Hi, next project: a self-driving pallet stacker. Customers with small warehouses want pallets moved between the dock, the lines and low racking without tying up a driver, but their people must also be able to grab a tiller and walk it by hand. It takes 1,000 kg at a 600 mm load centre, with the top of the forks going from 90 to 1,600 mm. The pallets are 800 x 1,200, entered from the short side: openings 100 high and 227 wide on each side of a 145 centre block. A full loaded lift should take under 20 seconds. Loaded travel should reach at least 1.2 m/s, and it will meet ramps of up to 3 %.

It has to get through the usual doors and round tight aisles, so stay under 2 m long with the tiller up, 950 mm wide and 2.4 m high, the height with the forks up too. Keep it under 750 kg with its battery, because some of these floors are weak. It works indoors on dry concrete with ordinary joints. Customers have 24 V chargers. Keep the motors to 4 kW in total, and give it an eight-hour shift on a charge. It must stop for people whichever way it drives (ISO 3691-4 applies), and people nearby must be able to see what it's up to.

We expect to build about 150 a year. It's a mid-priced machine: cost matters, but not at the expense of uptime. Processes and suppliers are up to you.

**Design reasoning**

## What the load asks for

The rated load is 9.81 kN, 600 mm ahead of the fork heels. With the truck at an estimated 620 kg, 1,620 kg has to be driven, steered and stopped. The worst lifting case is full load at full height. For the tiller I allow a 200 N shove at the grips. At 150 trucks a year, sheet, plate and bar with simple jigs suit better than castings or injection moulds.

## Carrying the load between the wheels

A counterbalanced truck would take any pallet. But a 2 m length less 1,150 mm forks leaves 850 mm of body. With its weight at mid-body it needs 1,000 × 600 / 425 = 1,410 kg just to balance, almost twice the limit. So two support legs run inside the forks. Their roller axle is at x 1,260, measured from the end panel, and the load's centre is at x 1,180, so the load cannot tip the truck forward. The price is that pallets with boards across the entry cannot be used.

The forks are 579 mm over both with 209 between them. That leaves 10 mm outside and 32 mm beside the centre block.

One drive wheel on the centre line would need no castor. At x 440, roughly where an empty truck's weight lies, its support triangle reaches only 197 × 280 / 1,100 = 50 mm to each side. I put the drive wheel 205 mm left and a sprung castor 275 mm right, which gives 200 mm or more. The castor's springs take 1.8 to 3.0 kN, so the drive wheel keeps its grip over floor joints.

## Lifting 1,510 mm under a 2.4 m door

A cylinder that pushes the carriage directly needs 1,510 mm of stroke and would stand over 3.1 m when extended. One ram under a crosshead, with two leaf chains, halves the stroke to 755 mm. A single fixed mast ending at 2,005 mm is then enough, since the upper rollers stop at 1,950 mm.

Load and carriage weigh about 11.0 kN. The 50 mm bore at 127 bar gives 24.9 kN, or 12.5 kN at the forks, and the relief valve opens at 140 bar, 13.7 kN. The pump's 5.9 l/min raises the forks at 0.10 m/s. A 35 mm rod, taken as fixed at the gland and free at the pulleys 865 mm above, would buckle at 51 kN against 27.5 kN at relief. Lift cylinders usually get a factor of about 3, not 1.9, so the rod is 40 mm: 51 × (40 / 35)⁴ = 87 kN. That is 3.2 times the load at relief, but it leaves out the barrel's bending above its bracket and the steadying pull of the chains, so the factor must still be checked. A check valve holds the load, and a burst valve sits at the cylinder's port.

## Mast tracks and forks

The load hangs 708 mm ahead of the chains. Each of four rollers, in pairs 288 mm apart, takes (9.81 × 708 + 1.23 × 278) / 288 / 2 = 12.65 kN, against 45 kN static. Each post bends with 3.6 kN m, or 52 MPa in its S355 channel. That leaves out the flanges' own bending under the rollers, which is likely to govern and must be worked out.

The rolled channel's 96 mm gap varies by 2 mm either way, which no roller fits. I mill a track 99 ±0.1 wide and buy rollers of 98.4, with grades 0.2 above and below to suit each track after welding. Acetal pads take side loads.

Each fork is a folded 6 mm S355 channel with two stiffeners and a heel bar. The top sheet and heel bar run through the carriage plate to a cheek and a gusset behind it, so no butt weld carries the heel's moment. At the plate, strap, bar and stiffeners have 1.34 million mm⁴: 4.9 kN × 620 mm gives 80 MPa.

## Driving and steering

At 2 % rolling resistance plus a 3 % ramp the wheel must push 795 N, or 91 N m on its 115 mm radius. The 1.5 kW motor through a 27:1 bought gearbox gives 115 N m, 260 at peak, and 1.4 m/s. Motor, gearbox and wheel turn together on a crossed roller bearing.

Turning on the spot with 4 kN on the 75 mm tyre takes about 0.7 × 4,000 × 0.075 / √8 = 74 N m. A 300 W gear motor through 20 and 100 teeth gives at least 120 N m. The bearing's register and both pinion pilots are machined in a loose 20 mm plate, which is then screwed and pinned to the welded frame. Welding therefore cannot shift the gear centres.

## Seeing people, and being seen

Two safety scanners look out through a slot at 100 to 128 mm. A third looks toward the forks, but a low carriage or pallet blocks it. Forks first with the forks raised less than 300 mm, the truck creeps at 0.3 m/s and a sensor in each fork tip stops it. A stop drops the brake and both power contactors. The navigation lidar looks out over the posts. A blue lamp, two signal lamps and a screen show people what the truck is doing.

## How the pieces are made

- **Chassis, mast and carriage:** laser-cut or sawn S355 and S235, welded in jigs and powder coated. Most threads are cut after welding, and the milled tracks are masked.
- **Covers:** a folded end panel and flat side panels in 3 mm steel, and a folded 8 mm skirt. The hood and head cap are vacuum-formed ABS, with rounded edges and routed openings.
- **Small complex covers:** printed nylon powder, which needs no tool.
- **Cylinder, pulleys and pins:** turned. The barrel starts as honed tube.
- **Mast guard:** routed 6 mm polycarbonate, screwed to the crossmembers and to three lugs on each post. Held only at top and bottom, it would bow 7 mm, onto the moving carriage, under a push of about 60 N at most. It still needs a push test.

Motors, gearbox, wheels, bearings, chains, power pack, battery, controllers, sensors and tiller head are bought.

## Leads that move

The head's leads run behind covers inside the posts, clear of the rollers. The tiller's lead goes down its arm and through a hollow shaft. The carriage's lead runs over a sheave between the chain pulleys to a sprung tensioner with 35 mm of travel. The traction motor's leads hang in loops for ±90° of steering.

## Building and servicing it

Weld and coat first, then fit the mast guard, load rollers, castor and scanners. The drive plate goes on its frame with the steering motor, and the wheel unit is raised from below. The cylinder is lowered into the mast, then the carriage with its chosen rollers; stops, crosshead and chains follow. Power pack, battery, top shelf and controls come next, then head, hood, tiller and panels.

The hood carries no lead and comes off by five screws. The battery charges in place and slides out at the end panel.

## Check against the brief

- **1,000 kg at 600 mm, forks 90 to 1,600 mm:** met by the sums above but for the posts' flanges, not yet worked out, and the rod, which is not yet shown to be stiff enough together with its barrel; the welds' fatigue life, the rod's stability at full stroke and the truck's sideways stability with the load raised are to be tested.
- **Pallet entry:** met in size, with 10 mm above the forks and 10 mm at each outer side. Whether the truck steers itself in that closely is to be tested.
- **Lift under 20 s:** met, 1,510 / 100 = 15 s plus slow ends.
- **1.2 m/s and 3 % ramps:** body first, 1.4 m/s and the torque are met. Forks first with the forks raised less than 300 mm the speed is missed, at 0.3 m/s. For longer runs forks first the controller therefore raises the forks by 320 mm; the truck's stability there is to be tested. Grip on the ramp is to be tested; I estimate at least 2 kN on the drive wheel with the load on.
- **Length and height:** met, 1,735 mm with the tiller up and straight, and 2,125 mm at any fork height.
- **Width:** met with the tiller up, 826 mm over its grip; the body is 810. Lowered and swung out sideways, the tiller reaches beyond 950 mm.
- **Under 750 kg:** 620 kg estimated, to be weighed.
- **24 V and 4 kW:** met, 1.5 + 0.3 + 2.2 = 4.0 kW. Whether the customers' chargers suit a lithium battery and the socket's pilot contacts is still to be asked.
- **Eight hours:** to be tested. 24 V × 200 Ah allows 600 W on average, of which electronics and brake take up to 165 W.
- **Stopping for people, ISO 3691-4:** missed forks first with low forks, as the tip sensors leave gaps; otherwise to be tested. Grip limits braking: 0.5 × 2 kN on 1,620 kg needs about 1.6 m from full speed on the level and 3 m down a 3 % ramp, plus reaction time.
- **Visible intent:** to be tested on site.
- **Walking it by hand:** the tiller is there; its strength under the 200 N shove must be worked out and its handling tested.
- **Indoor use on jointed concrete:** to be tested.
- **Mid price:** not costed.
- **Uptime:** not shown; the life of the wearing parts and the repair times must be worked out.

Two weak spots remain. Driving forks first with lowered forks is slow, and the two tip sensors do not cover the truck's full width. Safety sensors must cover the whole width of truck and pallet there; how they see past a low load has to be worked out, and they will add cost. At full lift the crosshead reaches 2,087 mm and enters the lidar's view, which starts at 2,061 mm. The lidar must therefore go 30 mm higher, still well under 2.4 m.

The model that follows doesn't have the full-width sensors or the higher lidar yet. I will not release it before they are in and tested, and the rod, the carrying height and the mast guard are tested too.

design.py (build123d, millimetres) builds the pieces and their assembly, and ends with product, the parts list, where each made piece names the folder of its shop programs. Its other words: bodies: what moves as one, the first standing still; joins: how the copies of a body hold; joints: a tree, each at 0 in the pose drawn; stops: copies that meet at the end of a range; loops: pins that close a linkage; couples: gears, screws, belts and cables; rolls: how it runs on the floor; springs: their two ends; cables: drawn only; order: each copy with the way it comes from, and how far; show: about six seconds of the product at work; along: threaded on before the wire is fixed; carries: the load of its use; yearly: how many are made in a year; spec: the ratings, loads, sizes and flows of such a product; drives: what moves each axis; tools: tool points with their payload; unit: two parts of one bought reducer or screw; tolerances: datums, sizes and fits that matter, by piece. Part 1 of 5:

FILE: design.py
"""Autonomous pallet stacker with tiller: 1,000 kg at 600 mm, fork top 90 to 1,600 mm, 24 V.

x runs from the end panel toward the fork tips, +y is the tiller's side, z is up.
"""
import math
from functools import cache

from build123d import *


# ---------------------------------------------------------------- sizes
# Body
HALF, CORNER, SKIN = 400, 78, 3  # half width, cut of the corners, thickness of the panels
INSIDE = HALF - SKIN
SKIRT_T, SKIRT_LOW, SKIRT_END = 8, 28, 472
SLOT_LOW, SLOT_TOP = 100, 128  # the scanners look through here
PANEL_TOP, BODY_END = 630, 430
SIDE_KNEE, SIDE_PEAK, SIDE_TAB = (287, 636), (370, 987), (476, 192)
SKIRT_SCREW_X, SKIRT_SCREW_Y, SKIRT_SCREW_Z = (385, 445), 165, 60
UPRIGHT_SCREW, UPRIGHT_SCREW_Z = 35, (260, 546)  # from the corner; heights
WING_SCREW_X, WING_SCREW_Z = 390, (260, 546, 890)
RAIL_SCREW_X, RAIL_Z, DIVIDER_SCREW_Z = (200, 285), 495, (220, UPRIGHT_SCREW_Z[1])
INSERT_AT, INSERT_W, INSERT_H, INSERT_RIM = (-218, 504), 121, 152, 6
INSERT_STUDS = [(u, v) for u in (-70, 70) for v in (-55, 55)]
SOCKET_U, SOCKET_SCREWS = -25, (-55, 55)
SPEAKER_AT, SPEAKER_STUDS = (-218, 380), [(u, v) for u in (-29, 29) for v in (-29, 29)]

# Hood
HOOD_T, HOOD_R, HOOD_TOP, HOOD_CROWN, HOOD_FLAT = 4, 10, 1036, 50, 95
DECK_FRONT, DECK_BACK, FACE_TOP = (15, 316, 698), (226, 358, 716), (316, 371, HOOD_TOP)
HOOD_HALF, HOOD_LOW = INSIDE - 0.5, PANEL_TOP + 0.5
RECESS_HALF, RECESS_Z, RECESS_DEEP = 80, (972, 1022), 6
BUTTON_HOLE, CONSOLE_X, CONSOLE_PITCH, STOP_AT = 22.5, 290, 66, (375, 322)
CONSOLE_L, CONSOLE_LEG, CONSOLE_SCREW_Z, STOP_SHELF, STOP_SHELF_T = 170, 35, 1012, (350, 345), 6  # the controls stand on the chassis
HOOD_SCREW_X, HOOD_FRONT_SCREW_Z = 395, 609
TAB_W, TAB_T, TAB_Z, TAB_FROM_SIDE, TAB_NOTCH = 30, 5, (595, 658), 80, 14  # under the hood's front rim
COVER_HALF, COVER_BACK, COVER_R, SEAM = 65, 135, 8, 1  # the hood's slot for the tiller, and the gap round the cover in it
COVER_BOSS_X, COVER_BOSS_Y = (24, 122), 50

# Mast
POST_X, POST_DEEP, POST_WIDE, POST_WALL, POST_OUT, POST_TOP = 370, 120, 50, 12, 235, 2005
POST_BACK, POST_IN, WEB = POST_X - POST_DEEP / 2, POST_OUT - POST_WIDE, POST_OUT - POST_WALL
TRACK_W, TRACK_DEEP, TRACK_R, TRACK_TOL = 99, 29, 1, 0.1  # the rollers' track, milled between each post's flanges
CROSS_T, MID_CROSS_T, MID_CROSS_Z, TOP_CROSS_X, TOP_CROSS_Z = 10, 15, (960, 1044), 315, (1686, 2010)
GUARD_X, GUARD_T, GUARD_HALF, GUARD_Z = POST_BACK + MID_CROSS_T, 6, POST_IN - 2, (990, 1740)
GUARD_LUG, GUARD_SIDE_Y, GUARD_SIDE_Z = (45, 40), 150, (1190, 1365, 1540)  # width and height of the lugs on the posts; their screws
GUARD_HOLE, GUARD_SCREWS = 8, [*((y, z) for y in (-140, 0, 140) for z in (1020, 1710)), *((s * GUARD_SIDE_Y, z) for s in (1, -1) for z in GUARD_SIDE_Z)]
DUCT_X, DUCT_Z, DUCT_T, DUCT_DEEP = (323, 341, 354), (915, 1935), 1, 9  # edge, step and foot of the harness cover
DUCT_SCREW_X, DUCT_SCREW_Z = 348, range(965, 1886, 230)
DUCT_HOLE, DUCT_IN, DUCT_OUT = 25, (335, 935), (210, 1982)  # x and z in the web, y and z in the flange
STOP_Y, STOP_PITCH, LIMIT_AT, LIMIT_GAP = 162, 20, (-172, 1974), 1.5
SADDLE_R, SADDLE_W, SADDLE_FOOT, SADDLE_SCREW_Y = 35, 15, (8, 100, 28), 40  # bend of the carriage's lead

# Chassis
BASE_X, BASE_Z = (300, 470), (80, 100)
BULK_T, BULK_TOP, DIVIDER_T = 10, 960, 15
BULK_X = POST_BACK - BULK_T
FRAME_T, FRAME_R, WING_FLANGE, WING_TOP, UPRIGHT_LEG = 8, 10, 368, 920, 60
WING_X = BODY_END - FRAME_T
SHELF_Z, DRIVE_FRAME_Z, DRIVE_PLATE_Z, TOP_SHELF_Z = (175, 190), (303, 318), (318, 338), (616, 628)
DRIVE_PLATE_EDGE = [(18, 16), (292, 16), (292, 384), (200, 384), (185, 352), (110, 352), (18, 275)]  # clear of the frame's weld beads
DRIVE_PLATE_SCREWS, DRIVE_PLATE_PINS = [(45, 45), (165, 45), (278, 140), (278, 270), (140, 338), (36, 258)], [(105, 50), (178, 338)]
SKIRT_BAR, RAIL_H = (20, 40), 40
LEG_W, LEG_Z, LEG_GAP, LEG_X, TIE_L = 40, (25, 80), 75, (302, 1350), 40
BRACKET_Z, GUSSET_Y, GUSSET, LUG_REACH, SHEAVE_LEAD = (880, 895), 50, (70, 220), 19, 935
SHELF_LUGS, SHELF_STUDS = [(BULK_X - LUG_REACH, 215), (118, INSIDE - FRAME_T - LUG_REACH)], [(40, 0), (250, 0)]

# Forks and carriage
LIFT, HEEL, FORK_L, FORK_W, FORK_Y, FORK_TOP, FORK_H = 1510, 580, 1150, 185, 197, 90, 62
FORK_T, FORK_R, TIP_L, TIP_W, TIP_H = 6, 9, 150, 113, 38
NOSE_GAP, NOSE_RELIEF, NOSE_SEAM, SPLICE_L, SPLICE_Z = 2, 6, 23, 40, (-54, -18)  # where the nose meets the channel
TIP_RIB_X, TIP_RIB, TIP_SENSOR_Z, CONDUIT_D, CONDUIT_WALL, CONDUIT_L, CONDUIT_Z = 1092, (10, 72, 36), -24, 6, 1, 925, -30
TIP_SCREW_Y = 26
LOAD_X, LOAD_D, LOAD_W, AXLE_D, WINDOW = 1260, 85, 70, 20, (84, 124)
PLATE_T, PLATE_HALF, PLATE_SHOULDER, CARRIAGE_TOP = 20, 292, 240, 480
CHEEK_Y, CHEEK_BACK, ROLLER_Z, ROLLER_D, ROLLER_W = 172, 338, (152, 440), TRACK_W - 0.6, 22
ROLLER_GRADE = 0.2  # the rollers come in this step under and over their size
STIFFENER_T, STIFFENER_H, STIFFENER_L = 15, 50, 645
HEEL_BACK, HEEL_BAR_L, HEEL_BAR_H, HEEL_GUSSET_TOP, STRAP_HALF = 490, 360, 55, 230, 75  # what runs through the carriage plate
ANCHOR_BAR_Z, CAMERA_Z, CAMERA_EARS, ENTRY_AT, WIRE_AT = (280, 300), 140, (-52, 52), (-85, 106), (468, 100)
TENSIONER_D, TENSIONER_RANGE, TENSIONER_SPRING = 12, (-8, 27), (1.6, 18, 60, 80)  # wire, outside, fitted and free length

# Cylinder and chains
CYL_X, BORE, BARREL_D, ROD_D, STROKE = 420, 50, 60, 40, LIFT / 2
BARREL_Z, GLAND_D, GLAND_TOP, PORT_Z = (260, 1115), 74, 1135, 230
PISTON_Z, ROD_TOP = (290, 330), 1145
PULLEY_Z, PULLEY_D, PULLEY_W, CHAIN_R, CHAIN_Y, CHAIN_T, PULLEY_PIN = 1245, 112, 28, 52, 20, 12, 25
YOKE_IN, YOKE_T, YOKE_TOP, YOKE_BAR = 35, 10, 1332, 18

# Drive unit
STEER_AT, WHEEL_D, WHEEL_W, LAYSHAFT_Y = (160, 205), 230, 75, -68
MODULE, RING_TEETH, PINION_TEETH, BACKLASH = 2.5, 100, 20, 0.2
RING_Z, SLEW_Z, SLEW_D, SLEW_BORE, SLEW_PCD = (268, 292), (292, 320), 240, 115, (139, 217)
REGISTER_DEEP, REGISTER_PLAY = SLEW_Z[1] - DRIVE_PLATE_Z[0], 0.16
PINION_Z, PINION_SHAFT, PINION_AT = 270, 22, [(90, -120), (90, 120)]  # motor, encoder
PINION_SHOULDER, PINION_THREAD, PINION_WASHER_D, PINION_WASHER_T = 30, 19, 32, 8
FLANGE_D, FLANGE_PCD, FLANGE_PILOT, BUFFER_R, BUFFER_ANGLE = 96, 82, 50, 107, 78
BUFFER_D, BUFFER_H, BUFFER_SLEEVE, BUFFER_SCREW = 20, 20, 14, 10
ADAPTER_Z, ADAPTER_D, ADAPTER_BORE, NECK_HOLE, NECK_PCD, MOTOR_PCD = (343, 358), 190, 60, 182, 90, 170
MOTOR_D, MOTOR_L, MOTOR_SHAFT, BRAKE_L, BRAKE_PCD, HUB_PCD = 150, 160, 19, 48, 112, 76
CASTOR_AT, CASTOR_D, TRAIL, CASTOR_ARM, CASTOR_SWING = (190, -275), 125, 40, 80, 9
CASTOR_SPRING_Y, CASTOR_SPRING_Z = 57, (58, 143)
CASTOR_HOLES = [(u, v) for u in (-52, 52) for v in (-46, 46)]

# Tiller
PIVOT, HOUSING_D, HOUSING_TOP, HOUSING_PCD, SWIVEL_PIN_R, SENSOR_EARS = (85, 230), 72, 732, 88, 29.75, 124
TILLER_BASE_Z, HINGE, HINGE_PIN, TILLER_DOWN = (733, 758), (94, 795), 14, 85
SWIVEL_RANGE = (-90, 70)  # toward the hood it ends with 55 clear round the lowered grip; either end commands full lock
FRICTION_R, FRICTION_ANGLE, FRICTION_D, FRICTION_H, FRICTION_SPRING = 28.5, 140, 10, 8, (1.6, 10, 13, 17)  # wire, outside, fitted and free length
CAM_R, DRIVE_ZONE, SWITCH_Z, SWITCH_GAP = 29, (12, 73), (35, 41), 1  # the truck drives between these angles of the tiller
LUG_IN, LUG_T, ARM_W, ARM_D, ARM_WALL, ARM_U, ARM_SPAN = 14, 15, 60, 30, 2, -10, (80, 280)
FOOT_T, FOOT_R, FOOT_TOP, STOP_PIN_R, STOP_PIN = 6, 28, 110, 20, 8
GAS_LOW, GAS_HIGH, HEAD_SCREW_W = (-19, -12), (-6.5, 146), (256, 272)  # from the hinge
HEAD_ROWS = [(245, -10, 26, 39), (285, -13, 32, 44), (355, -21, 27, 34), (435, -31, 33, 40), (475, -35, 36, 37), (505, -37, 32, 33)]  # height, middle, half depth, half width
GRIP_PATH, GRIP_D, GRIP_LEAN = [(20, 470), (180, 445, 32), (172, 322, 36), (20, 258)], 26, 9

# Head
VISOR_T, VISOR_X, VISOR_CUT, VISOR_END, VISOR_LOW, VISOR_TOP, VISOR_TILT = 4, 105, 90, 432, 1960, 2045, 6.5
SHIM_T, SHIM_RIM = 2, 20  # between each cheek and its post
VISOR_HALF, CHEEK_FRONT, HEAD_LOW, VISOR_SCREWS = POST_OUT + SHIM_T + VISOR_T, 295, 1700, [(405, 1735), (405, 1975)]
FLOOR_Z, CAP_L, CAP_H, CAP_T, CAP_SLOPE = 1962, 222, 28, 3, 22
CAP_SCREWS = [(u, v) for u in (90, 190) for v in (-150, 150)]
LIDAR_X, LIDAR_Z, LIDAR_TOP, LIDAR_PCD = 200, 1985, 2125, 100
LEVEL_T, LEVEL_SCREWS, JACK_SCREWS = 5, [(-58, 0), (40, -60), (40, 60)], [(-48, 0), (35, -52), (35, 52)]
HEAD_PANEL_Z, HEAD_PANEL_SCREWS = (1684, 1960), [(-160, 1820), (160, 1820), (-160, 1935), (0, 1935), (160, 1935)]
SCREEN_X, SCREEN_Z, SCREEN, SCREEN_LEAD = 258, 1793, (250, 168, 25), 60
VESA = [(u, v) for u in (-37.5, 37.5) for v in (-37.5, 37.5)]  # VESA 75
BLUE_Z, BLUE, BLUE_SCREWS = 2001, (158, 31, 14), (-55, 55)
LAMP_AT, LAMP, LAMP_SCREWS, LENS = (328, 1859), (62, 298, 18), (-133, 133), (20, 244, 45)
LAMP_LEAD, LAMP_BOARD, LAMP_BOARD_Z, LAMP_BOARD_HOLES = (305, 1974), (44, 190), 4, [(-17, -60), (17, 60)]

# Electrics: place (y, z), then width, height and depth
PLATE_X, PLATE_Y, PLATE_Z = BULK_X - 10, 232, (640, 922)
PLATE_SCREWS = [(-175, 652), (30, 652), (-218, 820), (218, 820)]
ON_PLATE = {"Traction controller": ((105, 735), (180, 140, 60)), "Steering controller": ((115, 875), (150, 76, 38)), "Converter": ((-165, 875), (110, 76, 30)),
            "Fuse": ((-17, 735), (46, 90, 32)), "Main contactor": ((-77, 735), (70, 90, 55)), "Pump fuse": ((-137, 735), (46, 90, 32)), "Pump contactor": ((-197, 735), (70, 90, 55))}
ON_WING = {"Safety controller": ((295, 430), (100, 130, 77)), "Computer": ((305, 730), (120, 170, 57)), "Radio": ((305, 890), (90, 70, 32))}
ON_RIGHT_WING, ON_CARRIAGE = {"Pump controller": ((-315, 850), (120, 130, 70))}, {"Carriage module": ((20, 225), (130, 60, 45))}
CLAMP_X, CLAMP_Y, CLAMP_H, PHASE_X, PHASE_Y = 280, (112, 138), 14, 260, (100, 125, 150)  # screws and height of the motor leads' clamp; the leads in it
SPLITTER_AT, SPLITTER = (240, 135), (80, 36, 22)
BOARD_AT, BOARD, BOARD_T, BOARD_LIFT = (-35, 875), (110, 76), 1.6, 10
BOARD_PLUGS = {"supply": (35, 25), "control": (-30, 25), "lamps": (-30, -25)}
LAMP_PLUG, PORT_L, EAR = (0, 85), 10, 13
BOARD_HOLES = [(u, v) for u in (-50, 50) for v in (-33, 33)]
BATTERY_AT, BATTERY, TIE_ROD_X, TIE_ROD_Y = (150, -180), (210, 330, 360), (33, 267), -90
PACK_AT, PACK_SCREWS = (-324, 460), (-38, 38)
SCANNER_INSET, SCANNER_SCREWS, SCANNER_LEAD, FORK_SCANNER_AT = 36, (-26, 26), (175, 370), (450, -84)
HEIGHT_AT, HEIGHT_SCREWS, HEIGHT_LEAD = (440, 100), (-38, 38), (-40, 215)

# Threads, rings and fits
PRESS, SLIP, LEAD_IN = 0.02, 0.02, 0.5  # on the diameter; chamfer
PITCH = {3: 0.5, 4: 0.7, 5: 0.8, 6: 1, 8: 1.25, 10: 1.5, 12: 1.75, 16: 2}
CAP_HEAD = {3: (5.5, 2.5), 4: (7, 3), 5: (8.5, 4), 6: (10, 5), 8: (13, 6), 10: (16, 8), 12: (18, 10), 16: (24, 14)}  # ISO 4762: head, key
BUTTON_HEAD = {4: (7.6, 2.2, 2.5), 5: (9.5, 2.75, 3), 6: (10.5, 3.3, 4), 8: (14, 4.4, 5)}  # ISO 7380: head, height, key
NUT = {4: (7, 3.2), 8: (13, 6.8), 12: (18, 10.8), 16: (24, 8)}  # ISO 4032, M16 ISO 4035: flats, height
CIRCLIP = {8: (7.6, 0.8, 10.6), 12: (11.5, 1, 15.4), 14: (13.4, 1, 17.6), 25: (23.9, 1.2, 29.9), 35: (33, 1.5, 40.8)}  # DIN 471: groove, thickness, outside
X, Y, Z, SIDES, CUT = Vector(1, 0, 0), Vector(0, 1, 0), Vector(0, 0, 1), (1, -1), Mode.SUBTRACT
LOW = (Align.CENTER, Align.CENTER, Align.MIN)


# ---------------------------------------------------------------- features
def sin(angle):
    return math.sin(math.radians(angle))


def cos(angle):
    return math.cos(math.radians(angle))


def tan(angle):
    return math.tan(math.radians(angle))


def span(pair):
    return pair[1] - pair[0]


def ring_of(pcd, count, start=0, at=(0, 0)):
    return [(at[0] + pcd / 2 * cos(start + 360 * k / count), at[1] + pcd / 2 * sin(start + 360 * k / count)) for k in range(count)]


def moved(spots, by):
    return [(u + by[0], v + by[1]) for u, v in spots]


def both_sides(half):
    """An outline that is symmetric about the x axis, from its half."""
    return [*half, *((p[0], -p[1], *p[2:]) for p in reversed(half))]


def both_hands(half):
    """An outline that is symmetric about the y axis, from its half."""
    return [*half, *((-p[0], *p[1:]) for p in reversed(half))]


def outline(*corners):
    """A face through corners (x, y), or (x, y, radius) where they are rounded."""
    ends = []
    for before, corner, after in zip(corners[-1:] + corners[:-1], corners, corners[1:] + corners[:1]):
        p = Vector(*corner[:2])
        if len(corner) == 2:
            ends.append((p,))
            continue
        a, b = (Vector(*before[:2]) - p).normalized(), (Vector(*after[:2]) - p).normalized()
        half, r = a.get_angle(b) / 2, corner[2]
        ends.append((p + a * (r / tan(half)), p + (a + b).normalized() * (r / sin(half) - r), p + b * (r / tan(half))))
    edges = []
    for here, there in zip(ends, ends[1:] + ends[:1]):
        if len(here) == 3:
            edges.append(Edge.make_three_point_arc(*here))
        if (there[0] - here[-1]).length > 1e-6:
            edges.append(Edge.make_line(here[-1], there[0]))
    face = Face(Wire(edges))
    return face if face.normal_at().Z > 0 else -face


def strip(path, t, r):
    """The section of a bent sheet: path is its outer face and turns left, r is the inside radius."""
    points = [Vector(*p) for p in path]
    lefts = [Z.cross((b - a).normalized()) for a, b in zip(points, points[1:])]
    shifts = [lefts[0], *((a + b) / (1 + a.dot(b)) for a, b in zip(lefts, lefts[1:])), lefts[-1]]
    inner = [((p + s * t).X, (p + s * t).Y) for p, s in zip(points, shifts)]
    return outline(path[0], *((*p, r + t) for p in path[1:-1]), path[-1], inner[-1], *((*p, r) for p in inner[-2:0:-1]), inner[0])


def holes(d, *spots):
    with Locations(*spots):
        Circle(d / 2, mode=CUT)


def window(u, v, r):
    add(outline((u[0], v[0], r), (u[1], v[0], r), (u[1], v[1], r), (u[0], v[1], r)), mode=CUT)


def aim(at, z=Z, x=None):
    """The place whose z axis points along z."""
    z = Vector(z).normalized()
    return Location(Plane(Vector(at), x_dir=x or (X if abs(z.X) < 0.1 else Z.cross(z)), z_dir=z))


def rod(d, at, along, length, mode=Mode.ADD):
    with Locations(aim(at, along)):
        Cylinder(d / 2, length, align=LOW, mode=mode)


def disc(d, z0, z1, at=(0, 0), mode=Mode.ADD):
    rod(d, (*at, z0), Z, z1 - z0, mode)


def block(x, y, z, r=0, mode=Mode.ADD):
    corners = [(x[0], y[0]), (x[1], y[0]), (x[1], y[1]), (x[0], y[1])]
    extrude(Pos(0, 0, z[0]) * outline(*((*c, r) if r else c for c in corners)), span(z), mode=mode)


def lathe(profile, place=Location(), mode=Mode.ADD):
    """Revolves a profile of (radius, z) about the z axis of place."""
    add(place * Solid.revolve(Plane.XZ * outline(*profile), 360, Axis.Z), mode=mode)


def drill(d, at, along, depth):
    lathe([(0, 0), (d / 2, 0), (d / 2, depth), (0, depth + d / 2 / tan(59))], aim(at, along), CUT)


def tap(m, at, along, depth, pitch=None):
    """A blind thread, drilled three pitches deeper."""
    drill(m - (pitch or PITCH[m]), at, along, depth + 3 * (pitch or PITCH[m]))
    rod(m, at, along, depth, CUT)


def bore(d, at, along, depth, far=0):
    """A reamed hole with a lead-in, and with one of size far at its far end."""
    r = d / 2
    lathe([(0, 0), (r + LEAD_IN, 0), (r, LEAD_IN), (r, depth - far), *([(r + far, depth)] if far else []), (0, depth)], aim(at, along), CUT)


def countersink(m, at, along, depth):
    """For ISO 10642."""
    r, head = m * 0.55, m * 1.125
    lathe([(0, 0), (head, 0), (r, head - r), (r, depth), (0, depth)], aim(at, along), CUT)


def hexagon(flats, z0, z1, mode=Mode.ADD):
    extrude(Pos(0, 0, z0) * outline(*ring_of(flats / cos(30), 6)), z1 - z0, mode=mode)


def keyed(d, w, top, z0, z1, mode=Mode.ADD):
    """A shaft with its key, or a bore with its keyway."""
    disc(d, z0, z1, mode=mode)
    block((0, top), (-w / 2, w / 2), (z0, z1), mode=mode)


def gear(teeth):
    """Involute spur teeth, 20 degrees, with a tooth on the x axis."""
    pitch_r = MODULE * teeth / 2
    base, root, tip = pitch_r * cos(20), pitch_r - 1.25 * MODULE, pitch_r + MODULE

    def roll(r):
        angle = math.acos(min(base / r, 1))
        return math.degrees(math.tan(angle) - angle)

    def point(r, middle, side):
        angle = middle + side * (90 / teeth - math.degrees(BACKLASH / 2 / pitch_r) + roll(pitch_r) - roll(r))
        return Vector(r * cos(angle), r * sin(angle))

    start, edges = max(base, root), []
    for middle in (360 * k / teeth for k in range(teeth)):
        for side in SIDES:
            edges.append(Edge.make_three_point_arc(*(point(r, middle, side) for r in (start, (start + tip) / 2, tip))))
            if start > root:
                edges.append(Edge.make_line(point(root, middle, side), point(start, middle, side)))
        edges.append(Edge.make_line(point(tip, middle, -1), point(tip, middle, 1)))
        edges.append(Edge.make_line(point(root, middle, 1), point(root, middle + 360 / teeth, -1)))
    return Face(Wire(edges))


def corner_points(inset):
    """The two ends of the body's left cut corner, so far inside the panels' outer face."""
    return (inset, HALF - CORNER - inset * tan(22.5)), (CORNER + inset * tan(22.5), HALF - inset)


def on_corner(inset, from_side, z, side=1):
    """A point at the cut corner: so far inside its face, and so far along it from the side panel."""
    return Vector(CORNER + (inset - from_side) * cos(45), side * (HALF - (inset + from_side) * cos(45)), z)


def inward(side):
    return Vector(cos(45), -side * cos(45), 0)


def ears(size):
    """The fixing holes of a boxed unit."""
    w, h, _ = size
    return [(-w / 2 + 6, -h / 2 + 6), (w / 2 - 6, h / 2 - 6)]


def ears_on_wall(units):
    return [(y - u, z + v) for (y, z), size in units.values() for u, v in ears(size)]


CORNER_L = CORNER / cos(45)
SCANNER_HOLES = [on_corner(SCANNER_INSET, CORNER_L / 2 + u, 0) for u in SCANNER_SCREWS]
BUFFERS = [(BUFFER_R * cos(BUFFER_ANGLE), s * BUFFER_R * sin(BUFFER_ANGLE)) for s in SIDES]
SHELF_SCREWS = [*((x, s * y) for x, y in SHELF_LUGS for s in SIDES), *SHELF_STUDS]
HOOD_SCREWS = [(HOOD_SCREW_X, s * (POST_OUT + LUG_REACH)) for s in SIDES]
CONSOLE_SCREWS = [(s * CONSOLE_PITCH / 2, CONSOLE_SCREW_Z) for s in SIDES]
SADDLE_SCREWS = [(s * SADDLE_SCREW_Y, MID_CROSS_Z[0] + SADDLE_FOOT[2] / 2) for s in SIDES]
HOOD_TABS = [Location(), *(Pos(on_corner(0, TAB_FROM_SIDE, 0, s)) * Rot(0, 0, -s * 45) for s in SIDES)]  # on the end panel's outer face, with x inward
COVER_SCREWS = [(x, PIVOT[1] + s * COVER_BOSS_Y) for x in COVER_BOSS_X for s in SIDES]
FORK_SCANNER_HOLES = [(FORK_SCANNER_AT[0], FORK_SCANNER_AT[1] + v) for v in SCANNER_SCREWS]
SLEW_SCREWS = ring_of(SLEW_PCD[1], 6, 30)
STOP_Z = CARRIAGE_TOP + LIFT + 10
STOP_SCREWS = [s * STOP_Y + u for s in SIDES for u in (-STOP_PITCH / 2, STOP_PITCH / 2)]


def ports(way, d, **spots):
    """Keyed sockets or terminal studs for cables of diameter d."""
    return {label: (Vector(at), way, d) for label, at in spots.items()}


def box_ports(name, way, d, **spots):
    """On a boxed unit: along that face, and out from the wall; on its front, across and up."""
    w, h, deep = BOXES[name]
    return ports(way, d, **{label: (a, b, deep) if way.Z else (a, way.Y * h / 2, b) if way.Y else (way.X * (w / 2 - EAR), a, b) for label, (a, b) in spots.items()})


def plugs(name):
    for at, way, d in PORTS[name].values():
        rod(d + 6, at - way * 2, way, PORT_L + 2)


# Where the cables end on the bought units
BOXES = {"Lamp splitter": SPLITTER, **{name: size for name, (_, size) in (ON_PLATE | ON_WING | ON_RIGHT_WING | ON_CARRIAGE).items()}}
PORTS = {
    "Battery": ports(Z, 10, plus=(0, 45, 382), minus=(25, 45, 382), pump_plus=(50, 43, 382), pump_minus=(75, 5, 382)) | ports(Z, 8, charge_plus=(-5, -5, 382), charge_minus=(-5, -21, 382))
    | ports(-X, 5, bus=(-20, 23, 370), logic=(-20, 39, 370)) | ports(-X, 4, pilot=(-20, 55, 370)) | ports(Z, 4, key=(78, 55, 382)),
    **{name: box_ports(name, -Y, 10, line=(0, 20)) | box_ports(name, Y, 10, load=(0, 20)) for name in ("Fuse", "Pump fuse")},
    "Main contactor": box_ports("Main contactor", Y, 10, line=(10, 20)) | box_ports("Main contactor", -X, 10, drives=(15, 45)) | box_ports("Main contactor", Z, 4, coil=(0, -10)),
    "Pump contactor": box_ports("Pump contactor", Y, 10, line=(10, 20)) | box_ports("Pump contactor", X, 10, load=(25, 20)) | box_ports("Pump contactor", -Y, 4, coil=(-15, 45)),
    "Pump controller": box_ports("Pump controller", Z, 10, plus=(-15, -15), minus=(30, -40)) | box_ports("Pump controller", -Y, 10, motor_plus=(-12, 57), motor_minus=(35, 57))
    | box_ports("Pump controller", -Y, 4, valve=(-25, 25)) | box_ports("Pump controller", Z, 5, safety=(-35, -45)),
    "Traction controller": box_ports("Traction controller", X, 10, plus=(15, 45), minus=(-35, 45)) | box_ports("Traction controller", X, 5, bus=(-60, 45))
    | box_ports("Traction controller", -Y, 8, u=(5, 30), v=(-20, 30), w=(-45, 30)) | box_ports("Traction controller", -Y, 5, sensor=(55, 30))
    | box_ports("Traction controller", Y, 8, steering=(-10, 20)) | box_ports("Traction controller", Y, 4, gauge=(65, 45)) | box_ports("Traction controller", -X, 5, safety=(-35, 25)),
    "Steering controller": box_ports("Steering controller", -Y, 8, supply=(0, 20)) | box_ports("Steering controller", -X, 8, motor=(-10, 20)) | box_ports("Steering controller", -X, 5, safety=(15, 20)),
    "Converter": box_ports("Converter", X, 5, battery=(0, 15)) | box_ports("Converter", Y, 5, board=(-30, 15), safety=(0, 15), computer=(30, 15)),
    "Safety controller": box_ports("Safety controller", Y, 5, supply=(30, 67), traction=(15, 67), steering=(0, 67), board=(-15, 67), computer=(0, 22))
    | box_ports("Safety controller", Y, 4, left_stop=(-30, 67), brake=(8, 45), main_contactor=(30, 45)) | box_ports("Safety controller", -X, 4, key=(50, 67), reset=(30, 52), right_stop=(10, 37), limit=(-10, 22))
    | box_ports("Safety controller", Z, 5, left_scanner=(-30, -50), right_scanner=(30, 50), speed=(-10, 50), angle=(-10, -10), swivel=(-30, 30), tiller=(-30, -10), height=(30, -30))
    | box_ports("Safety controller", Z, 5, fork_scanner=(10, -15), pump=(10, 35)) | box_ports("Safety controller", Z, 4, charger=(30, 0), pump_contactor=(30, 20)),
    "Computer": box_ports("Computer", -Y, 5, safety=(10, 22)) | box_ports("Computer", Y, 5, radio=(0, 17))
    | box_ports("Computer", Z, 5, supply=(35, 10), lidar=(5, 40), screen=(35, 70), camera=(-25, 70)) | box_ports("Computer", Z, 3, speaker=(35, -50)),
    "Radio": box_ports("Radio", -Y, 5, computer=(0, 17)),
    "Carriage module": box_ports("Carriage module", Z, 5, computer=(-15, 0)) | box_ports("Carriage module", -Y, 5, camera=(20, 30))
    | box_ports("Carriage module", X, 4, pallet=(10, 30), right=(-12, 15)) | box_ports("Carriage module", -X, 4, left=(-12, 15)),
    "Lamp splitter": box_ports("Lamp splitter", Y, 5, board=(-15, 15)) | box_ports("Lamp splitter", Y, 3, left=(5, 8), right=(20, 8)) | box_ports("Lamp splitter", -Y, 4, blue=(15, 15)),
    "Traction motor stator": ports(Z, 8, u=(-20, -88, 130), v=(0, -88, 130), w=(20, -88, 130)) | ports(-X, 5, sensor=(-35, -88, 115)),
    "Brake": ports(Z, 4, coil=(0, -45, BRAKE_L)), "Traction encoder": ports(Y, 5, signal=(0, 29, 14)),
    "Steering motor": ports(-Y, 8, supply=(0, -28, 190)), "Steering encoder": ports(Z, 5, signal=(0, 0, 65)), "Tiller sensor": ports(X, 5, signal=(28, 0, -8)),
    "Tiller head": ports(-Z, 5, bus=(-16, 18, ARM_SPAN[1] + 25)) | ports(-Z, 4, switch=(-16, -18, ARM_SPAN[1] + 25)),
    "Button": ports(-Z, 4, contacts=(0, 0, -42)), "Key switch": ports(-Z, 4, mode=(0, 4, -42), battery=(0, -4, -42)), "Barrel sensor": ports(Z, 4, signal=(0, 0, 14)),
    "Pump motor": ports(Y, 10, plus=(-21, 235, 57), minus=(26, 235, 57)), "Pump manifold": ports(Z, 12, pressure=(0, 0, 100)) | ports(Z, 4, valve=(36, 0, 119)), "Burst valve": ports(Z, 12, hose=(0, 0, 18)),
    "Safety scanner": ports(-Y, 5, left=(-12, -40, -22)) | ports(Y, 5, right=(-12, 40, -22)), "Height encoder": ports(-X, 5, signal=(-40, 0, 35)),
    "Pallet camera": ports(Y, 5, network=(0, 18, 30)), "Lidar base": ports(X, 5, network=(46, 0, 15)),
    "Screen": ports(-Z, 5, network=(-SCREEN_LEAD, 0, 0)), "Blue lamp": ports(-Z, 4, supply=(0, 0, 0)),
    "Charging socket": ports(Y, 8, plus=(-8, 40, -14), minus=(8, 40, -14)) | ports(-X, 4, battery=(-16, 19, -10), safety=(-16, -19, -10)), "Speaker": ports(X, 3, audio=(20, 0, 24)),
}


# ---------------------------------------------------------------- chassis weldment
def make_base_plate():
    with BuildPart() as plate:
        with BuildSketch():
            add(outline(*both_sides([(BASE_X[0], INSIDE - 1), (BASE_X[1], INSIDE - 1, 4)])))  # the skirt bears on its blocks only
            holes(13.5, (CYL_X, 0))
            holes(5, *[(HEIGHT_AT[0], HEIGHT_AT[1] + v) for v in HEIGHT_SCREWS])
        extrude(amount=span(BASE_Z))
        for at in FORK_SCANNER_HOLES:
            countersink(5, (*at, 0), Z, span(BASE_Z))
    return plate.part


def make_leg_bar():
    with BuildPart() as bar:
        block((0, span(LEG_X)), (-LEG_W / 2, LEG_W / 2), (0, span(LEG_Z)))
        bore(AXLE_D, (LOAD_X - LEG_X[0], -LEG_W / 2, LOAD_D / 2 - LEG_Z[0]), Y, LEG_W, LEAD_IN)
        rod(8, (LOAD_X - LEG_X[0], 0, span(LEG_Z)), -Z, LEG_Z[1] - LOAD_D / 2, CUT)  # set screw on the axle
    return bar.part


def make_leg_tie():
    with BuildPart() as tie:
        Box(TIE_L, LEG_GAP, span(LEG_Z), align=LOW)
    return tie.part


def make_skirt_block():
    with BuildPart() as bar:
        Box(100, 20, 2 * (BASE_Z[0] - SKIRT_SCREW_Z))
        for x in (-span(SKIRT_SCREW_X) / 2, span(SKIRT_SCREW_X) / 2):
            rod(8, (x, -10, 0), Y, 20, CUT)
    return bar.part


def make_skirt_bar():
    thick, high = SKIRT_BAR
    with BuildPart() as bar:
        Box(thick, 2 * SKIRT_SCREW_Y + high, high, align=(Align.MIN, Align.CENTER, Align.CENTER))
        for side in SIDES:
            rod(8, (0, side * SKIRT_SCREW_Y, 0), X, thick, CUT)
    return bar.part


RAIL_X = (corner_points(SKIN)[1][0] + UPRIGHT_LEG, WING_FLANGE)


def make_panel_rail():
    """Ties the corner upright to the wing, and backs the side panel."""
    with BuildPart() as rail:
        block(RAIL_X, (-FRAME_T / 2, FRAME_T / 2), (-RAIL_H / 2, RAIL_H / 2))
        for x in RAIL_SCREW_X:
            rod(6, (x, -FRAME_T / 2, 0), Y, FRAME_T, CUT)
    return rail.part


def post(side):
    """Hot-rolled mast channel with its back at y = 0; side 1 is the left post, which stands turned round.
    The track is milled through its whole length; the flanges keep their rolled thickness at the root."""
    half, wall = POST_DEEP / 2, POST_WALL
    with BuildPart() as channel:
        with BuildSketch():
            add(outline(*both_hands([(half, 0), (half, POST_WIDE), (half - wall, POST_WIDE), (half - wall, wall)])))
            with Locations((0, POST_WIDE)):
                RectangleRounded(TRACK_W, 2 * TRACK_DEEP, TRACK_R, mode=CUT)
        extrude(amount=POST_TOP - BASE_Z[1])
        for x, z in VISOR_SCREWS:
            rod(8, (side * (POST_X - x), 0, z - BASE_Z[1]), Y, wall, CUT)
        rod(DUCT_HOLE, (side * (POST_X - DUCT_IN[0]), 0, DUCT_IN[1] - BASE_Z[1]), Y, wall, CUT)
        rod(DUCT_HOLE, (side * half, POST_OUT - DUCT_OUT[0], DUCT_OUT[1] - BASE_Z[1]), -side * X, wall, CUT)
        for z in DUCT_SCREW_Z:
            tap(4, (side * (POST_X - DUCT_SCREW_X), wall, z - BASE_Z[1]), -Y, 6.5)
    return channel.part


def make_left_post():
    return post(1)


def make_right_post():
    return post(-1)


def make_harness_cover():
    """Holds the head's leads against the post's web, which lies at y = 0, and clear of the rollers."""
    edge, step, foot = DUCT_X
    with BuildPart() as cover:
        with BuildSketch():
            add(outline((edge, -DUCT_DEEP), (step + DUCT_T, -DUCT_DEEP, 2 * DUCT_T), (step + DUCT_T, -DUCT_T, DUCT_T), (foot, -DUCT_T), (foot, 0), (step, 0, 2 * DUCT_T), (step, DUCT_T - DUCT_DEEP, DUCT_T), (edge, DUCT_T - DUCT_DEEP)))
        extrude(amount=span(DUCT_Z) / 2, both=True)
        for z in DUCT_SCREW_Z:
            rod(4.5, (DUCT_SCREW_X, 0, z - sum(DUCT_Z) / 2), -Y, DUCT_T, CUT)
    return cover.part


def make_bulkhead():
    with BuildPart() as plate:
        with BuildSketch(Plane.YZ):
            Rectangle(2 * POST_OUT, BULK_TOP - BASE_Z[1], align=(Align.CENTER, Align.MIN))
            up = (0, -BASE_Z[1])
            holes(6, *moved(PLATE_SCREWS, up))
            holes(12, (0, SHEAVE_LEAD - BASE_Z[1]))  # gland of the carriage's cable
            holes(20, (HEIGHT_LEAD[0], HEIGHT_LEAD[1] - BASE_Z[1]))
            window((-150, -85), (PORT_Z - BASE_Z[1] - 16, PORT_Z - BASE_Z[1] + 16), 15)  # hose
        extrude(amount=BULK_T)
    return plate.part


def make_divider():
    back, low, top = SKIN + SKIRT_BAR[0], SKIRT_SCREW_Z - SKIRT_BAR[1] / 2, SKIRT_SCREW_Z + SKIRT_BAR[1] / 2
    with BuildPart() as plate:
        with BuildSketch(Plane.XZ):
            add(outline((SKIN, top), (back, top), (back, low), (45, low, 4), (45, SHELF_Z[0] - 25, 25), (BULK_X, SHELF_Z[0] - 25), (BULK_X, TOP_SHELF_Z[0]),
                        (TAB_NOTCH, TOP_SHELF_Z[0]), (TAB_NOTCH, TAB_Z[0] - 4, 3), (SKIN, TAB_Z[0] - 4)))
            window((55, 275), (385, 590), 25)
            window((55, 275), (220, 290), 25)
        extrude(amount=DIVIDER_T / 2, both=True)
        for z in DIVIDER_SCREW_Z:
            tap(6, (SKIN, 0, z), X, 12)
        for at in SHELF_STUDS:
            tap(6, (*at, TOP_SHELF_Z[0]), -Z, 12)
    return plate.part


def bay_outline(inset, side):
    """The floor of one half of the body, with its side bay."""
    front, flank = corner_points(inset)
    flange = INSIDE - FRAME_T
    step = [(WING_FLANGE - 2, flank[1]), (WING_FLANGE - 2, flange)] if flank[1] > flange else []
    corners = [(inset, DIVIDER_T / 2), (BULK_X, DIVIDER_T / 2), (BULK_X, POST_OUT), (WING_X, POST_OUT), (WING_X, flange - 12), (WING_X - 12, flange), *step[::-1], (*flank, 12), (*front, 12)]
    return outline(*((p[0], side * p[1], *p[2:]) for p in corners))


def make_drive_frame():
    """Welded into the left bay; the slewing ring and the pinions hang through it, and nothing on it has to fit."""
    with BuildPart() as frame:
        with BuildSketch():
            add(bay_outline(SKIN + FRAME_T, 1))
            holes(SLEW_D + 6, STEER_AT)
            for u, v in PINION_AT:
                with Locations((STEER_AT[0] + u / 2, STEER_AT[1] + v / 2)):
                    SlotCenterToCenter(math.hypot(u, v), FLANGE_PILOT + 14, rotation=math.degrees(math.atan2(v, u)), mode=CUT)
            holes(20, SCANNER_LEAD)
            holes(20, *[(p.X, p.Y) for p in SCANNER_HOLES])  # for the driver
            holes(10, *DRIVE_PLATE_SCREWS)
            holes(8, *DRIVE_PLATE_PINS)
        extrude(amount=span(DRIVE_FRAME_Z))
    return frame.part


def make_drive_plate():
    """Machined loose, then screwed and pinned on the drive frame."""
    thick = span(DRIVE_PLATE_Z)
    with BuildPart() as plate:
        with BuildSketch():
            add(outline(*((*corner, 10) for corner in DRIVE_PLATE_EDGE)))
            holes(NECK_HOLE, STEER_AT)
            holes(BUFFER_SCREW, *moved(BUFFERS, STEER_AT))
            holes(11, *DRIVE_PLATE_SCREWS)
            holes(8, *DRIVE_PLATE_PINS)
            for at in moved(PINION_AT, STEER_AT):
                holes(6, *ring_of(FLANGE_PCD, 4, 45, at))
        extrude(amount=thick)
        disc(SLEW_D + REGISTER_PLAY, 0, REGISTER_DEEP, STEER_AT, CUT)  # this faced register and the two pilots set the gears' centre distances
        for at in moved(PINION_AT, STEER_AT):
            bore(FLANGE_PILOT, (*at, thick), -Z, thick)
        for at in moved(SLEW_SCREWS, STEER_AT):
            countersink(8, (*at, thick), -Z, thick)
    return plate.part


def make_battery_shelf():
    with BuildPart() as plate:
        with BuildSketch():
            add(bay_outline(SKIN, -1))
            holes(8, *[(x, TIE_ROD_Y) for x in TIE_ROD_X])
            holes(20, (SCANNER_LEAD[0], -SCANNER_LEAD[1]))
        extrude(amount=span(SHELF_Z))
        for p in SCANNER_HOLES:
            countersink(5, (p.X, -p.Y, span(SHELF_Z)), -Z, span(SHELF_Z))
        for at in moved(CASTOR_HOLES, CASTOR_AT):
            countersink(8, (*at, span(SHELF_Z)), -Z, span(SHELF_Z))
    return plate.part


def make_scanner_shelf():
    front, flank = corner_points(SKIN)
    with BuildPart() as plate:
        with BuildSketch():
            add(outline((SKIN, 300, 4), (70, 300, 10), (140, 370, 10), (140, INSIDE, 4), (*flank, 12), (*front, 12)))
        extrude(amount=span(SHELF_Z))
        for p in SCANNER_HOLES:
            countersink(5, (p.X, p.Y, span(SHELF_Z)), -Z, span(SHELF_Z))
    return plate.part


def make_top_shelf():
    front, flank = corner_points(SKIN + 1)
    with BuildPart() as plate:
        with BuildSketch():
            add(outline(*both_sides([(*front, 12), (*flank, 12), (150, flank[1], 10), (215, 260, 25), (BULK_X - 1, POST_OUT, 4)])))
            window((50, 280), (-195, -25), 25)
            window((150, 272), (25, 195), 25)
            window((50, 150), (-320, -225), 25)
            with Locations(*HOOD_TABS):
                RectangleRounded(2 * TAB_NOTCH, TAB_W + 4, 3, mode=CUT)
            holes(41, PIVOT)
            holes(8, *ring_of(HOUSING_PCD, 4, 45, PIVOT))
            holes(6.6, *SHELF_SCREWS)
            holes(5, *[(CLAMP_X, y) for y in CLAMP_Y])
        extrude(amount=span(TOP_SHELF_Z))
        for at in (*ring_of(SENSOR_EARS, 2, 90, PIVOT), *COVER_SCREWS):
            disc(4.5, 0, span(TOP_SHELF_Z), at, CUT)
    return plate.part


def make_corner_upright():
    corner, height = corner_points(SKIN)[1], TOP_SHELF_Z[0] - SHELF_Z[1]
    with BuildPart() as upright:
        with BuildSketch():
            add(strip([(corner[0] + UPRIGHT_LEG, corner[1]), corner, (corner[0] - UPRIGHT_LEG * cos(45), corner[1] - UPRIGHT_LEG * cos(45))], FRAME_T, FRAME_R))
        extrude(amount=height / 2, both=True)
        for z in (-span(UPRIGHT_SCREW_Z) / 2, span(UPRIGHT_SCREW_Z) / 2):
            rod(6, (CORNER + UPRIGHT_SCREW, INSIDE, z), -Y, FRAME_T, CUT)
            rod(6, on_corner(SKIN, UPRIGHT_SCREW, z), inward(1), FRAME_T, CUT)
    return upright.part


def wing(side, units, screws=()):
    """The back wall of a side bay, with a flange for the side panel."""
    path = [(BODY_END, side * POST_OUT), (BODY_END, side * INSIDE), (WING_FLANGE, side * INSIDE)]
    tangent = INSIDE - FRAME_T - FRAME_R
    wall = [(POST_OUT, BASE_Z[1]), (tangent - 8, BASE_Z[1]), (tangent - 8, SLOT_TOP + 7), (tangent - 4, SLOT_TOP + 7), (tangent - 4, WING_TOP), (tangent - 8, WING_TOP), (tangent - 8, WING_TOP + 10),
            (INSIDE - 4, WING_TOP + 10), (INSIDE - 4, SIDE_PEAK[1] - 5), (FACE_TOP[1] - 6, HOOD_TOP - HOOD_T - 3), (POST_OUT, HOOD_TOP - HOOD_T - 3)]
    with BuildPart() as plate:
        with BuildSketch(Plane.XY.offset(SLOT_TOP + 7)):
            add(strip(path[::side], FRAME_T, FRAME_R))
        extrude(amount=WING_TOP - SLOT_TOP - 7)
        with BuildSketch(Plane.YZ.offset(WING_X)):
            add(outline(*((side * y, z) for y, z in wall)))
        extrude(amount=FRAME_T)
        for d, spots in ((5, ears_on_wall(units)), (11, screws)):
            for y, z in spots:
                rod(d, (WING_X, y, z), X, FRAME_T, CUT)
        for z in WING_SCREW_Z:
            rod(6, (WING_SCREW_X, side * INSIDE, z), -side * Y, FRAME_T, CUT)
    return plate.part


def make_left_wing():
    return wing(1, ON_WING)


def make_right_wing():
    return wing(-1, ON_RIGHT_WING, [(PACK_AT[0] + v, PACK_AT[1]) for v in PACK_SCREWS])


def make_fixing_lug():
    with BuildPart() as lug:
        with BuildSketch():
            add(outline((-18, -LUG_REACH), (18, -LUG_REACH), (18, 14, 8), (-18, 14, 8)))
            holes(6, (0, 0))
        extrude(amount=FRAME_T)
    return lug.part


def make_stop_shelf():
    """Carries a stop button and the hood's rear screw; it is welded to the post and the wing from below."""
    front, out = STOP_SHELF
    with BuildPart() as shelf:
        with BuildSketch():
            add(outline((front, POST_OUT), (WING_X - 6, POST_OUT), (WING_X, POST_OUT + 6), (WING_X, out), (front, out, 10)))
            holes(BUTTON_HOLE, STOP_AT)
            holes(6, HOOD_SCREWS[0])
        extrude(amount=STOP_SHELF_T / 2, both=True)
    return shelf.part


def make_console():
    """An angle on the middle crossmember for key, gauge and reset button, flush in a notch of the hood; its top face lies on z = 0."""
    with BuildPart() as angle:
        with BuildSketch(Plane.XZ):
            add(outline((0, 0), (CONSOLE_LEG, 0), (CONSOLE_LEG, HOOD_T), (HOOD_T, HOOD_T), (HOOD_T, CONSOLE_LEG), (0, CONSOLE_LEG)))
        extrude(amount=CONSOLE_L / 2, both=True)
        for x, y in BUTTONS:
            disc(BUTTON_HOLE, 0, HOOD_T, (POST_BACK - x, y), CUT)
        for y, z in CONSOLE_SCREWS:
            rod(6.6, (0, y, HOOD_TOP - z), X, HOOD_T, CUT)
    return angle.part


def make_cylinder_bracket():
    with BuildPart() as bracket:
        with BuildSketch():
            add(outline(*both_sides([(POST_BACK - CYL_X, 70), (37, 44, 25)])))
            holes(BARREL_D + 1, (0, 0))
            holes(13, (-CHAIN_R, CHAIN_Y), (-CHAIN_R, -CHAIN_Y))
        extrude(amount=span(BRACKET_Z))
    return bracket.part


def make_bracket_gusset():
    """Spreads the chains' pull on the bracket down the bulkhead."""
    out, down = GUSSET
    with BuildPart() as gusset:
        with BuildSketch(Plane.XZ):
            add(outline((0, 0), (0, -down), (12, -down), (out, -12), (out, 0)))
        extrude(amount=FRAME_T / 2, both=True)
    return gusset.part


def make_middle_crossmember():
    with BuildPart() as plate:
        with BuildSketch(Plane.YZ):
            Rectangle(2 * POST_IN, span(MID_CROSS_Z), align=(Align.CENTER, Align.MIN))
            holes(6, *[(y, z - MID_CROSS_Z[0]) for y, z in (*GUARD_SCREWS, *CONSOLE_SCREWS) if z < MID_CROSS_Z[1]])
            holes(5, *moved(SADDLE_SCREWS, (0, -MID_CROSS_Z[0])))
        extrude(amount=MID_CROSS_T)
    return plate.part


SADDLE_AT = Vector(CYL_X - CHAIN_R - SADDLE_R, 0, SHEAVE_LEAD + SADDLE_R)


def make_lead_saddle():
    """About the centre of the bend: it takes the pull of the carriage's lead, and turns the lead from the upright run into the line of its gland."""
    thick, wide, high = SADDLE_FOOT
    back, low, root, rim = GUARD_X - SADDLE_AT.X, MID_CROSS_Z[0] - SADDLE_AT.Z, SADDLE_R - 2.5, SADDLE_R + 4
    with BuildPart() as saddle:
        block((back, back + thick), (-wide / 2, wide / 2), (low, low + high))
        with BuildSketch(Plane.XZ):
            add(outline((-2, low + high), (-2, -rim), (rim, -rim, rim), (rim, low + high, 12)))
        extrude(amount=SADDLE_W / 2, both=True)
        with BuildSketch(Plane.XZ):
            add(outline((-2, -root), (root, -root, root), (root, low + high), (rim, low + high), (rim, -rim), (-2, -rim)))
        extrude(amount=2.8, both=True, mode=CUT)
        for y, z in SADDLE_SCREWS:
            rod(5.5, (back, y, z - SADDLE_AT.Z), X, thick, CUT)
    return saddle.part

def make_top_crossmember():
    low, top = TOP_CROSS_Z
    with BuildPart() as plate:
        with BuildSketch(Plane.YZ):
            add(outline(*both_hands([(25, low - 14, 4), (25, low), (POST_IN, low), (POST_IN, top)])))
            window((SCREEN_LEAD - 15, SCREEN_LEAD + 15), (SCREEN_Z - 15, top - 16), 14)  # screen's cable
            holes(5, *HEAD_PANEL_SCREWS)
            holes(8, *[(y, STOP_Z) for y in STOP_SCREWS])
            holes(12, LIMIT_AT)
            holes(6, *[(y, z) for y, z in GUARD_SCREWS if z > low])
        extrude(amount=CROSS_T)
    return plate.part


def make_guard_lug():
    """Welded to the tip of a post's flange, which lies at y = 0; it keeps the mast guard's side off the carriage."""
    wide, high = GUARD_LUG
    with BuildPart() as lug:
        Box(CROSS_T, wide, high, align=(Align.MIN, Align.MAX, Align.CENTER))
        rod(6, (0, GUARD_SIDE_Y - POST_IN, 0), X, CROSS_T, CUT)
    return lug.part


def make_mast_guard():
    """A clear pane between the operator and the carriage and chains; the wide holes let it grow with heat."""
    with BuildPart() as pane:
        with BuildSketch(Plane.YZ):
            add(outline(*both_hands([(GUARD_HALF, z, 6) for z in GUARD_Z])))
            holes(GUARD_HOLE, *GUARD_SCREWS)
        extrude(amount=GUARD_T)
    return pane.part


def make_top_stop():
    with BuildPart() as stop:
        Box(40, 40, 20, align=(Align.MIN, Align.CENTER, Align.CENTER))
        for y in (-STOP_PITCH / 2, STOP_PITCH / 2):
            rod(9, (0, y, 0), X, 40, CUT)
    return stop.part


# ---------------------------------------------------------------- covers
def make_skirt():
    front, flank = corner_points(SKIN - SKIRT_T)
    with BuildPart() as skirt:
        with BuildSketch(Plane.XY.offset(SKIRT_LOW)):
            add(strip(both_sides([(SKIRT_END, flank[1]), flank, front]), SKIRT_T, FRAME_R))
        extrude(amount=SLOT_LOW - SKIRT_LOW)
        with BuildSketch(Plane.XZ):  # jacking notches
            add(outline((325, SKIRT_LOW), (333, SKIRT_LOW + 7), (357, SKIRT_LOW + 7), (365, SKIRT_LOW)))
        extrude(amount=flank[1], both=True, mode=CUT)
        for side in SIDES:
            countersink(8, (front[0], side * SKIRT_SCREW_Y, SKIRT_SCREW_Z), X, SKIRT_T)
            for x in SKIRT_SCREW_X:
                countersink(8, (x, side * flank[1], SKIRT_SCREW_Z), -side * Y, SKIRT_T)
    return skirt.part


def make_end_panel():
    end = on_corner(0, 1.5, 0)
    with BuildPart() as panel:
        with BuildSketch(Plane.XY.offset(SLOT_TOP)):
            add(strip(both_sides([(end.X, end.Y), corner_points(0)[0]]), SKIN, SKIN))
        extrude(amount=PANEL_TOP - SLOT_TOP)
        with BuildSketch(Plane.YZ):
            with Locations(INSERT_AT):
                RectangleRounded(INSERT_W + 0.6, INSERT_H + 0.6, 6)
            with Locations(*moved(INSERT_STUDS, INSERT_AT), *moved(SPEAKER_STUDS, SPEAKER_AT)):
                Circle(2)
            with Locations(SPEAKER_AT, *ring_of(18, 6, 0, SPEAKER_AT), *ring_of(36, 12, 0, SPEAKER_AT), *ring_of(54, 18, 0, SPEAKER_AT)):
                Circle(2.25)  # speaker grille
            with Locations(*[(0, z) for z in (*DIVIDER_SCREW_Z, HOOD_FRONT_SCREW_Z)]):
                Circle(3.5)
        extrude(amount=SKIN, mode=CUT)
        for side in SIDES:
            with BuildSketch(Plane(on_corner(0, CORNER_L / 2, SLOT_TOP, side), x_dir=Z, z_dir=inward(side))):
                RectangleRounded(40, 36, 3)  # shows the scanner's display
            extrude(amount=SKIN, mode=CUT)
            for from_side, z in (*((UPRIGHT_SCREW, z) for z in UPRIGHT_SCREW_Z), (TAB_FROM_SIDE, HOOD_FRONT_SCREW_Z)):
                rod(7, on_corner(0, from_side, z, side), inward(side), SKIN, CUT)
    return panel.part


SIDE_SCREWS = [*((CORNER + UPRIGHT_SCREW, z) for z in UPRIGHT_SCREW_Z), *((WING_SCREW_X, z) for z in WING_SCREW_Z), *((x, RAIL_Z) for x in RAIL_SCREW_X)]


def make_side_panel():
    with BuildPart() as panel:
        with BuildSketch(Plane.XZ):
            add(outline((CORNER + 1.5, SLOT_TOP), (SIDE_TAB[0], SLOT_TOP, 6), (*SIDE_TAB, 16), (BODY_END, SIDE_TAB[1] + 14, 10), (BODY_END, SIDE_PEAK[1], 3), (*SIDE_PEAK, 12), (*SIDE_KNEE, 20), (CORNER + 1.5, PANEL_TOP)))
            holes(7, *SIDE_SCREWS)
        extrude(amount=SKIN / 2, both=True)
    return panel.part


def facet(a, b, c, outward):
    normal = (Vector(b) - Vector(a)).cross(Vector(c) - Vector(a))
    return Plane(a, z_dir=normal if normal.dot(Vector(outward)) > 0 else -normal)


def with_mirror(planes):
    return [Plane((p.origin.X, s * p.origin.Y, p.origin.Z), z_dir=(p.z_dir.X, s * p.z_dir.Y, p.z_dir.Z)) for p in planes for s in SIDES]


def faceted(planes, shift, radius=0):
    """The convex body behind the planes, each moved out by shift, with its edges rounded."""
    with BuildPart() as body:
        Box(5000, 5000, 5000)
        for plane in planes:
            split(bisect_by=plane.offset(shift - radius), keep=Keep.BOTTOM)
        if radius:
            offset(amount=radius)
    return body.part
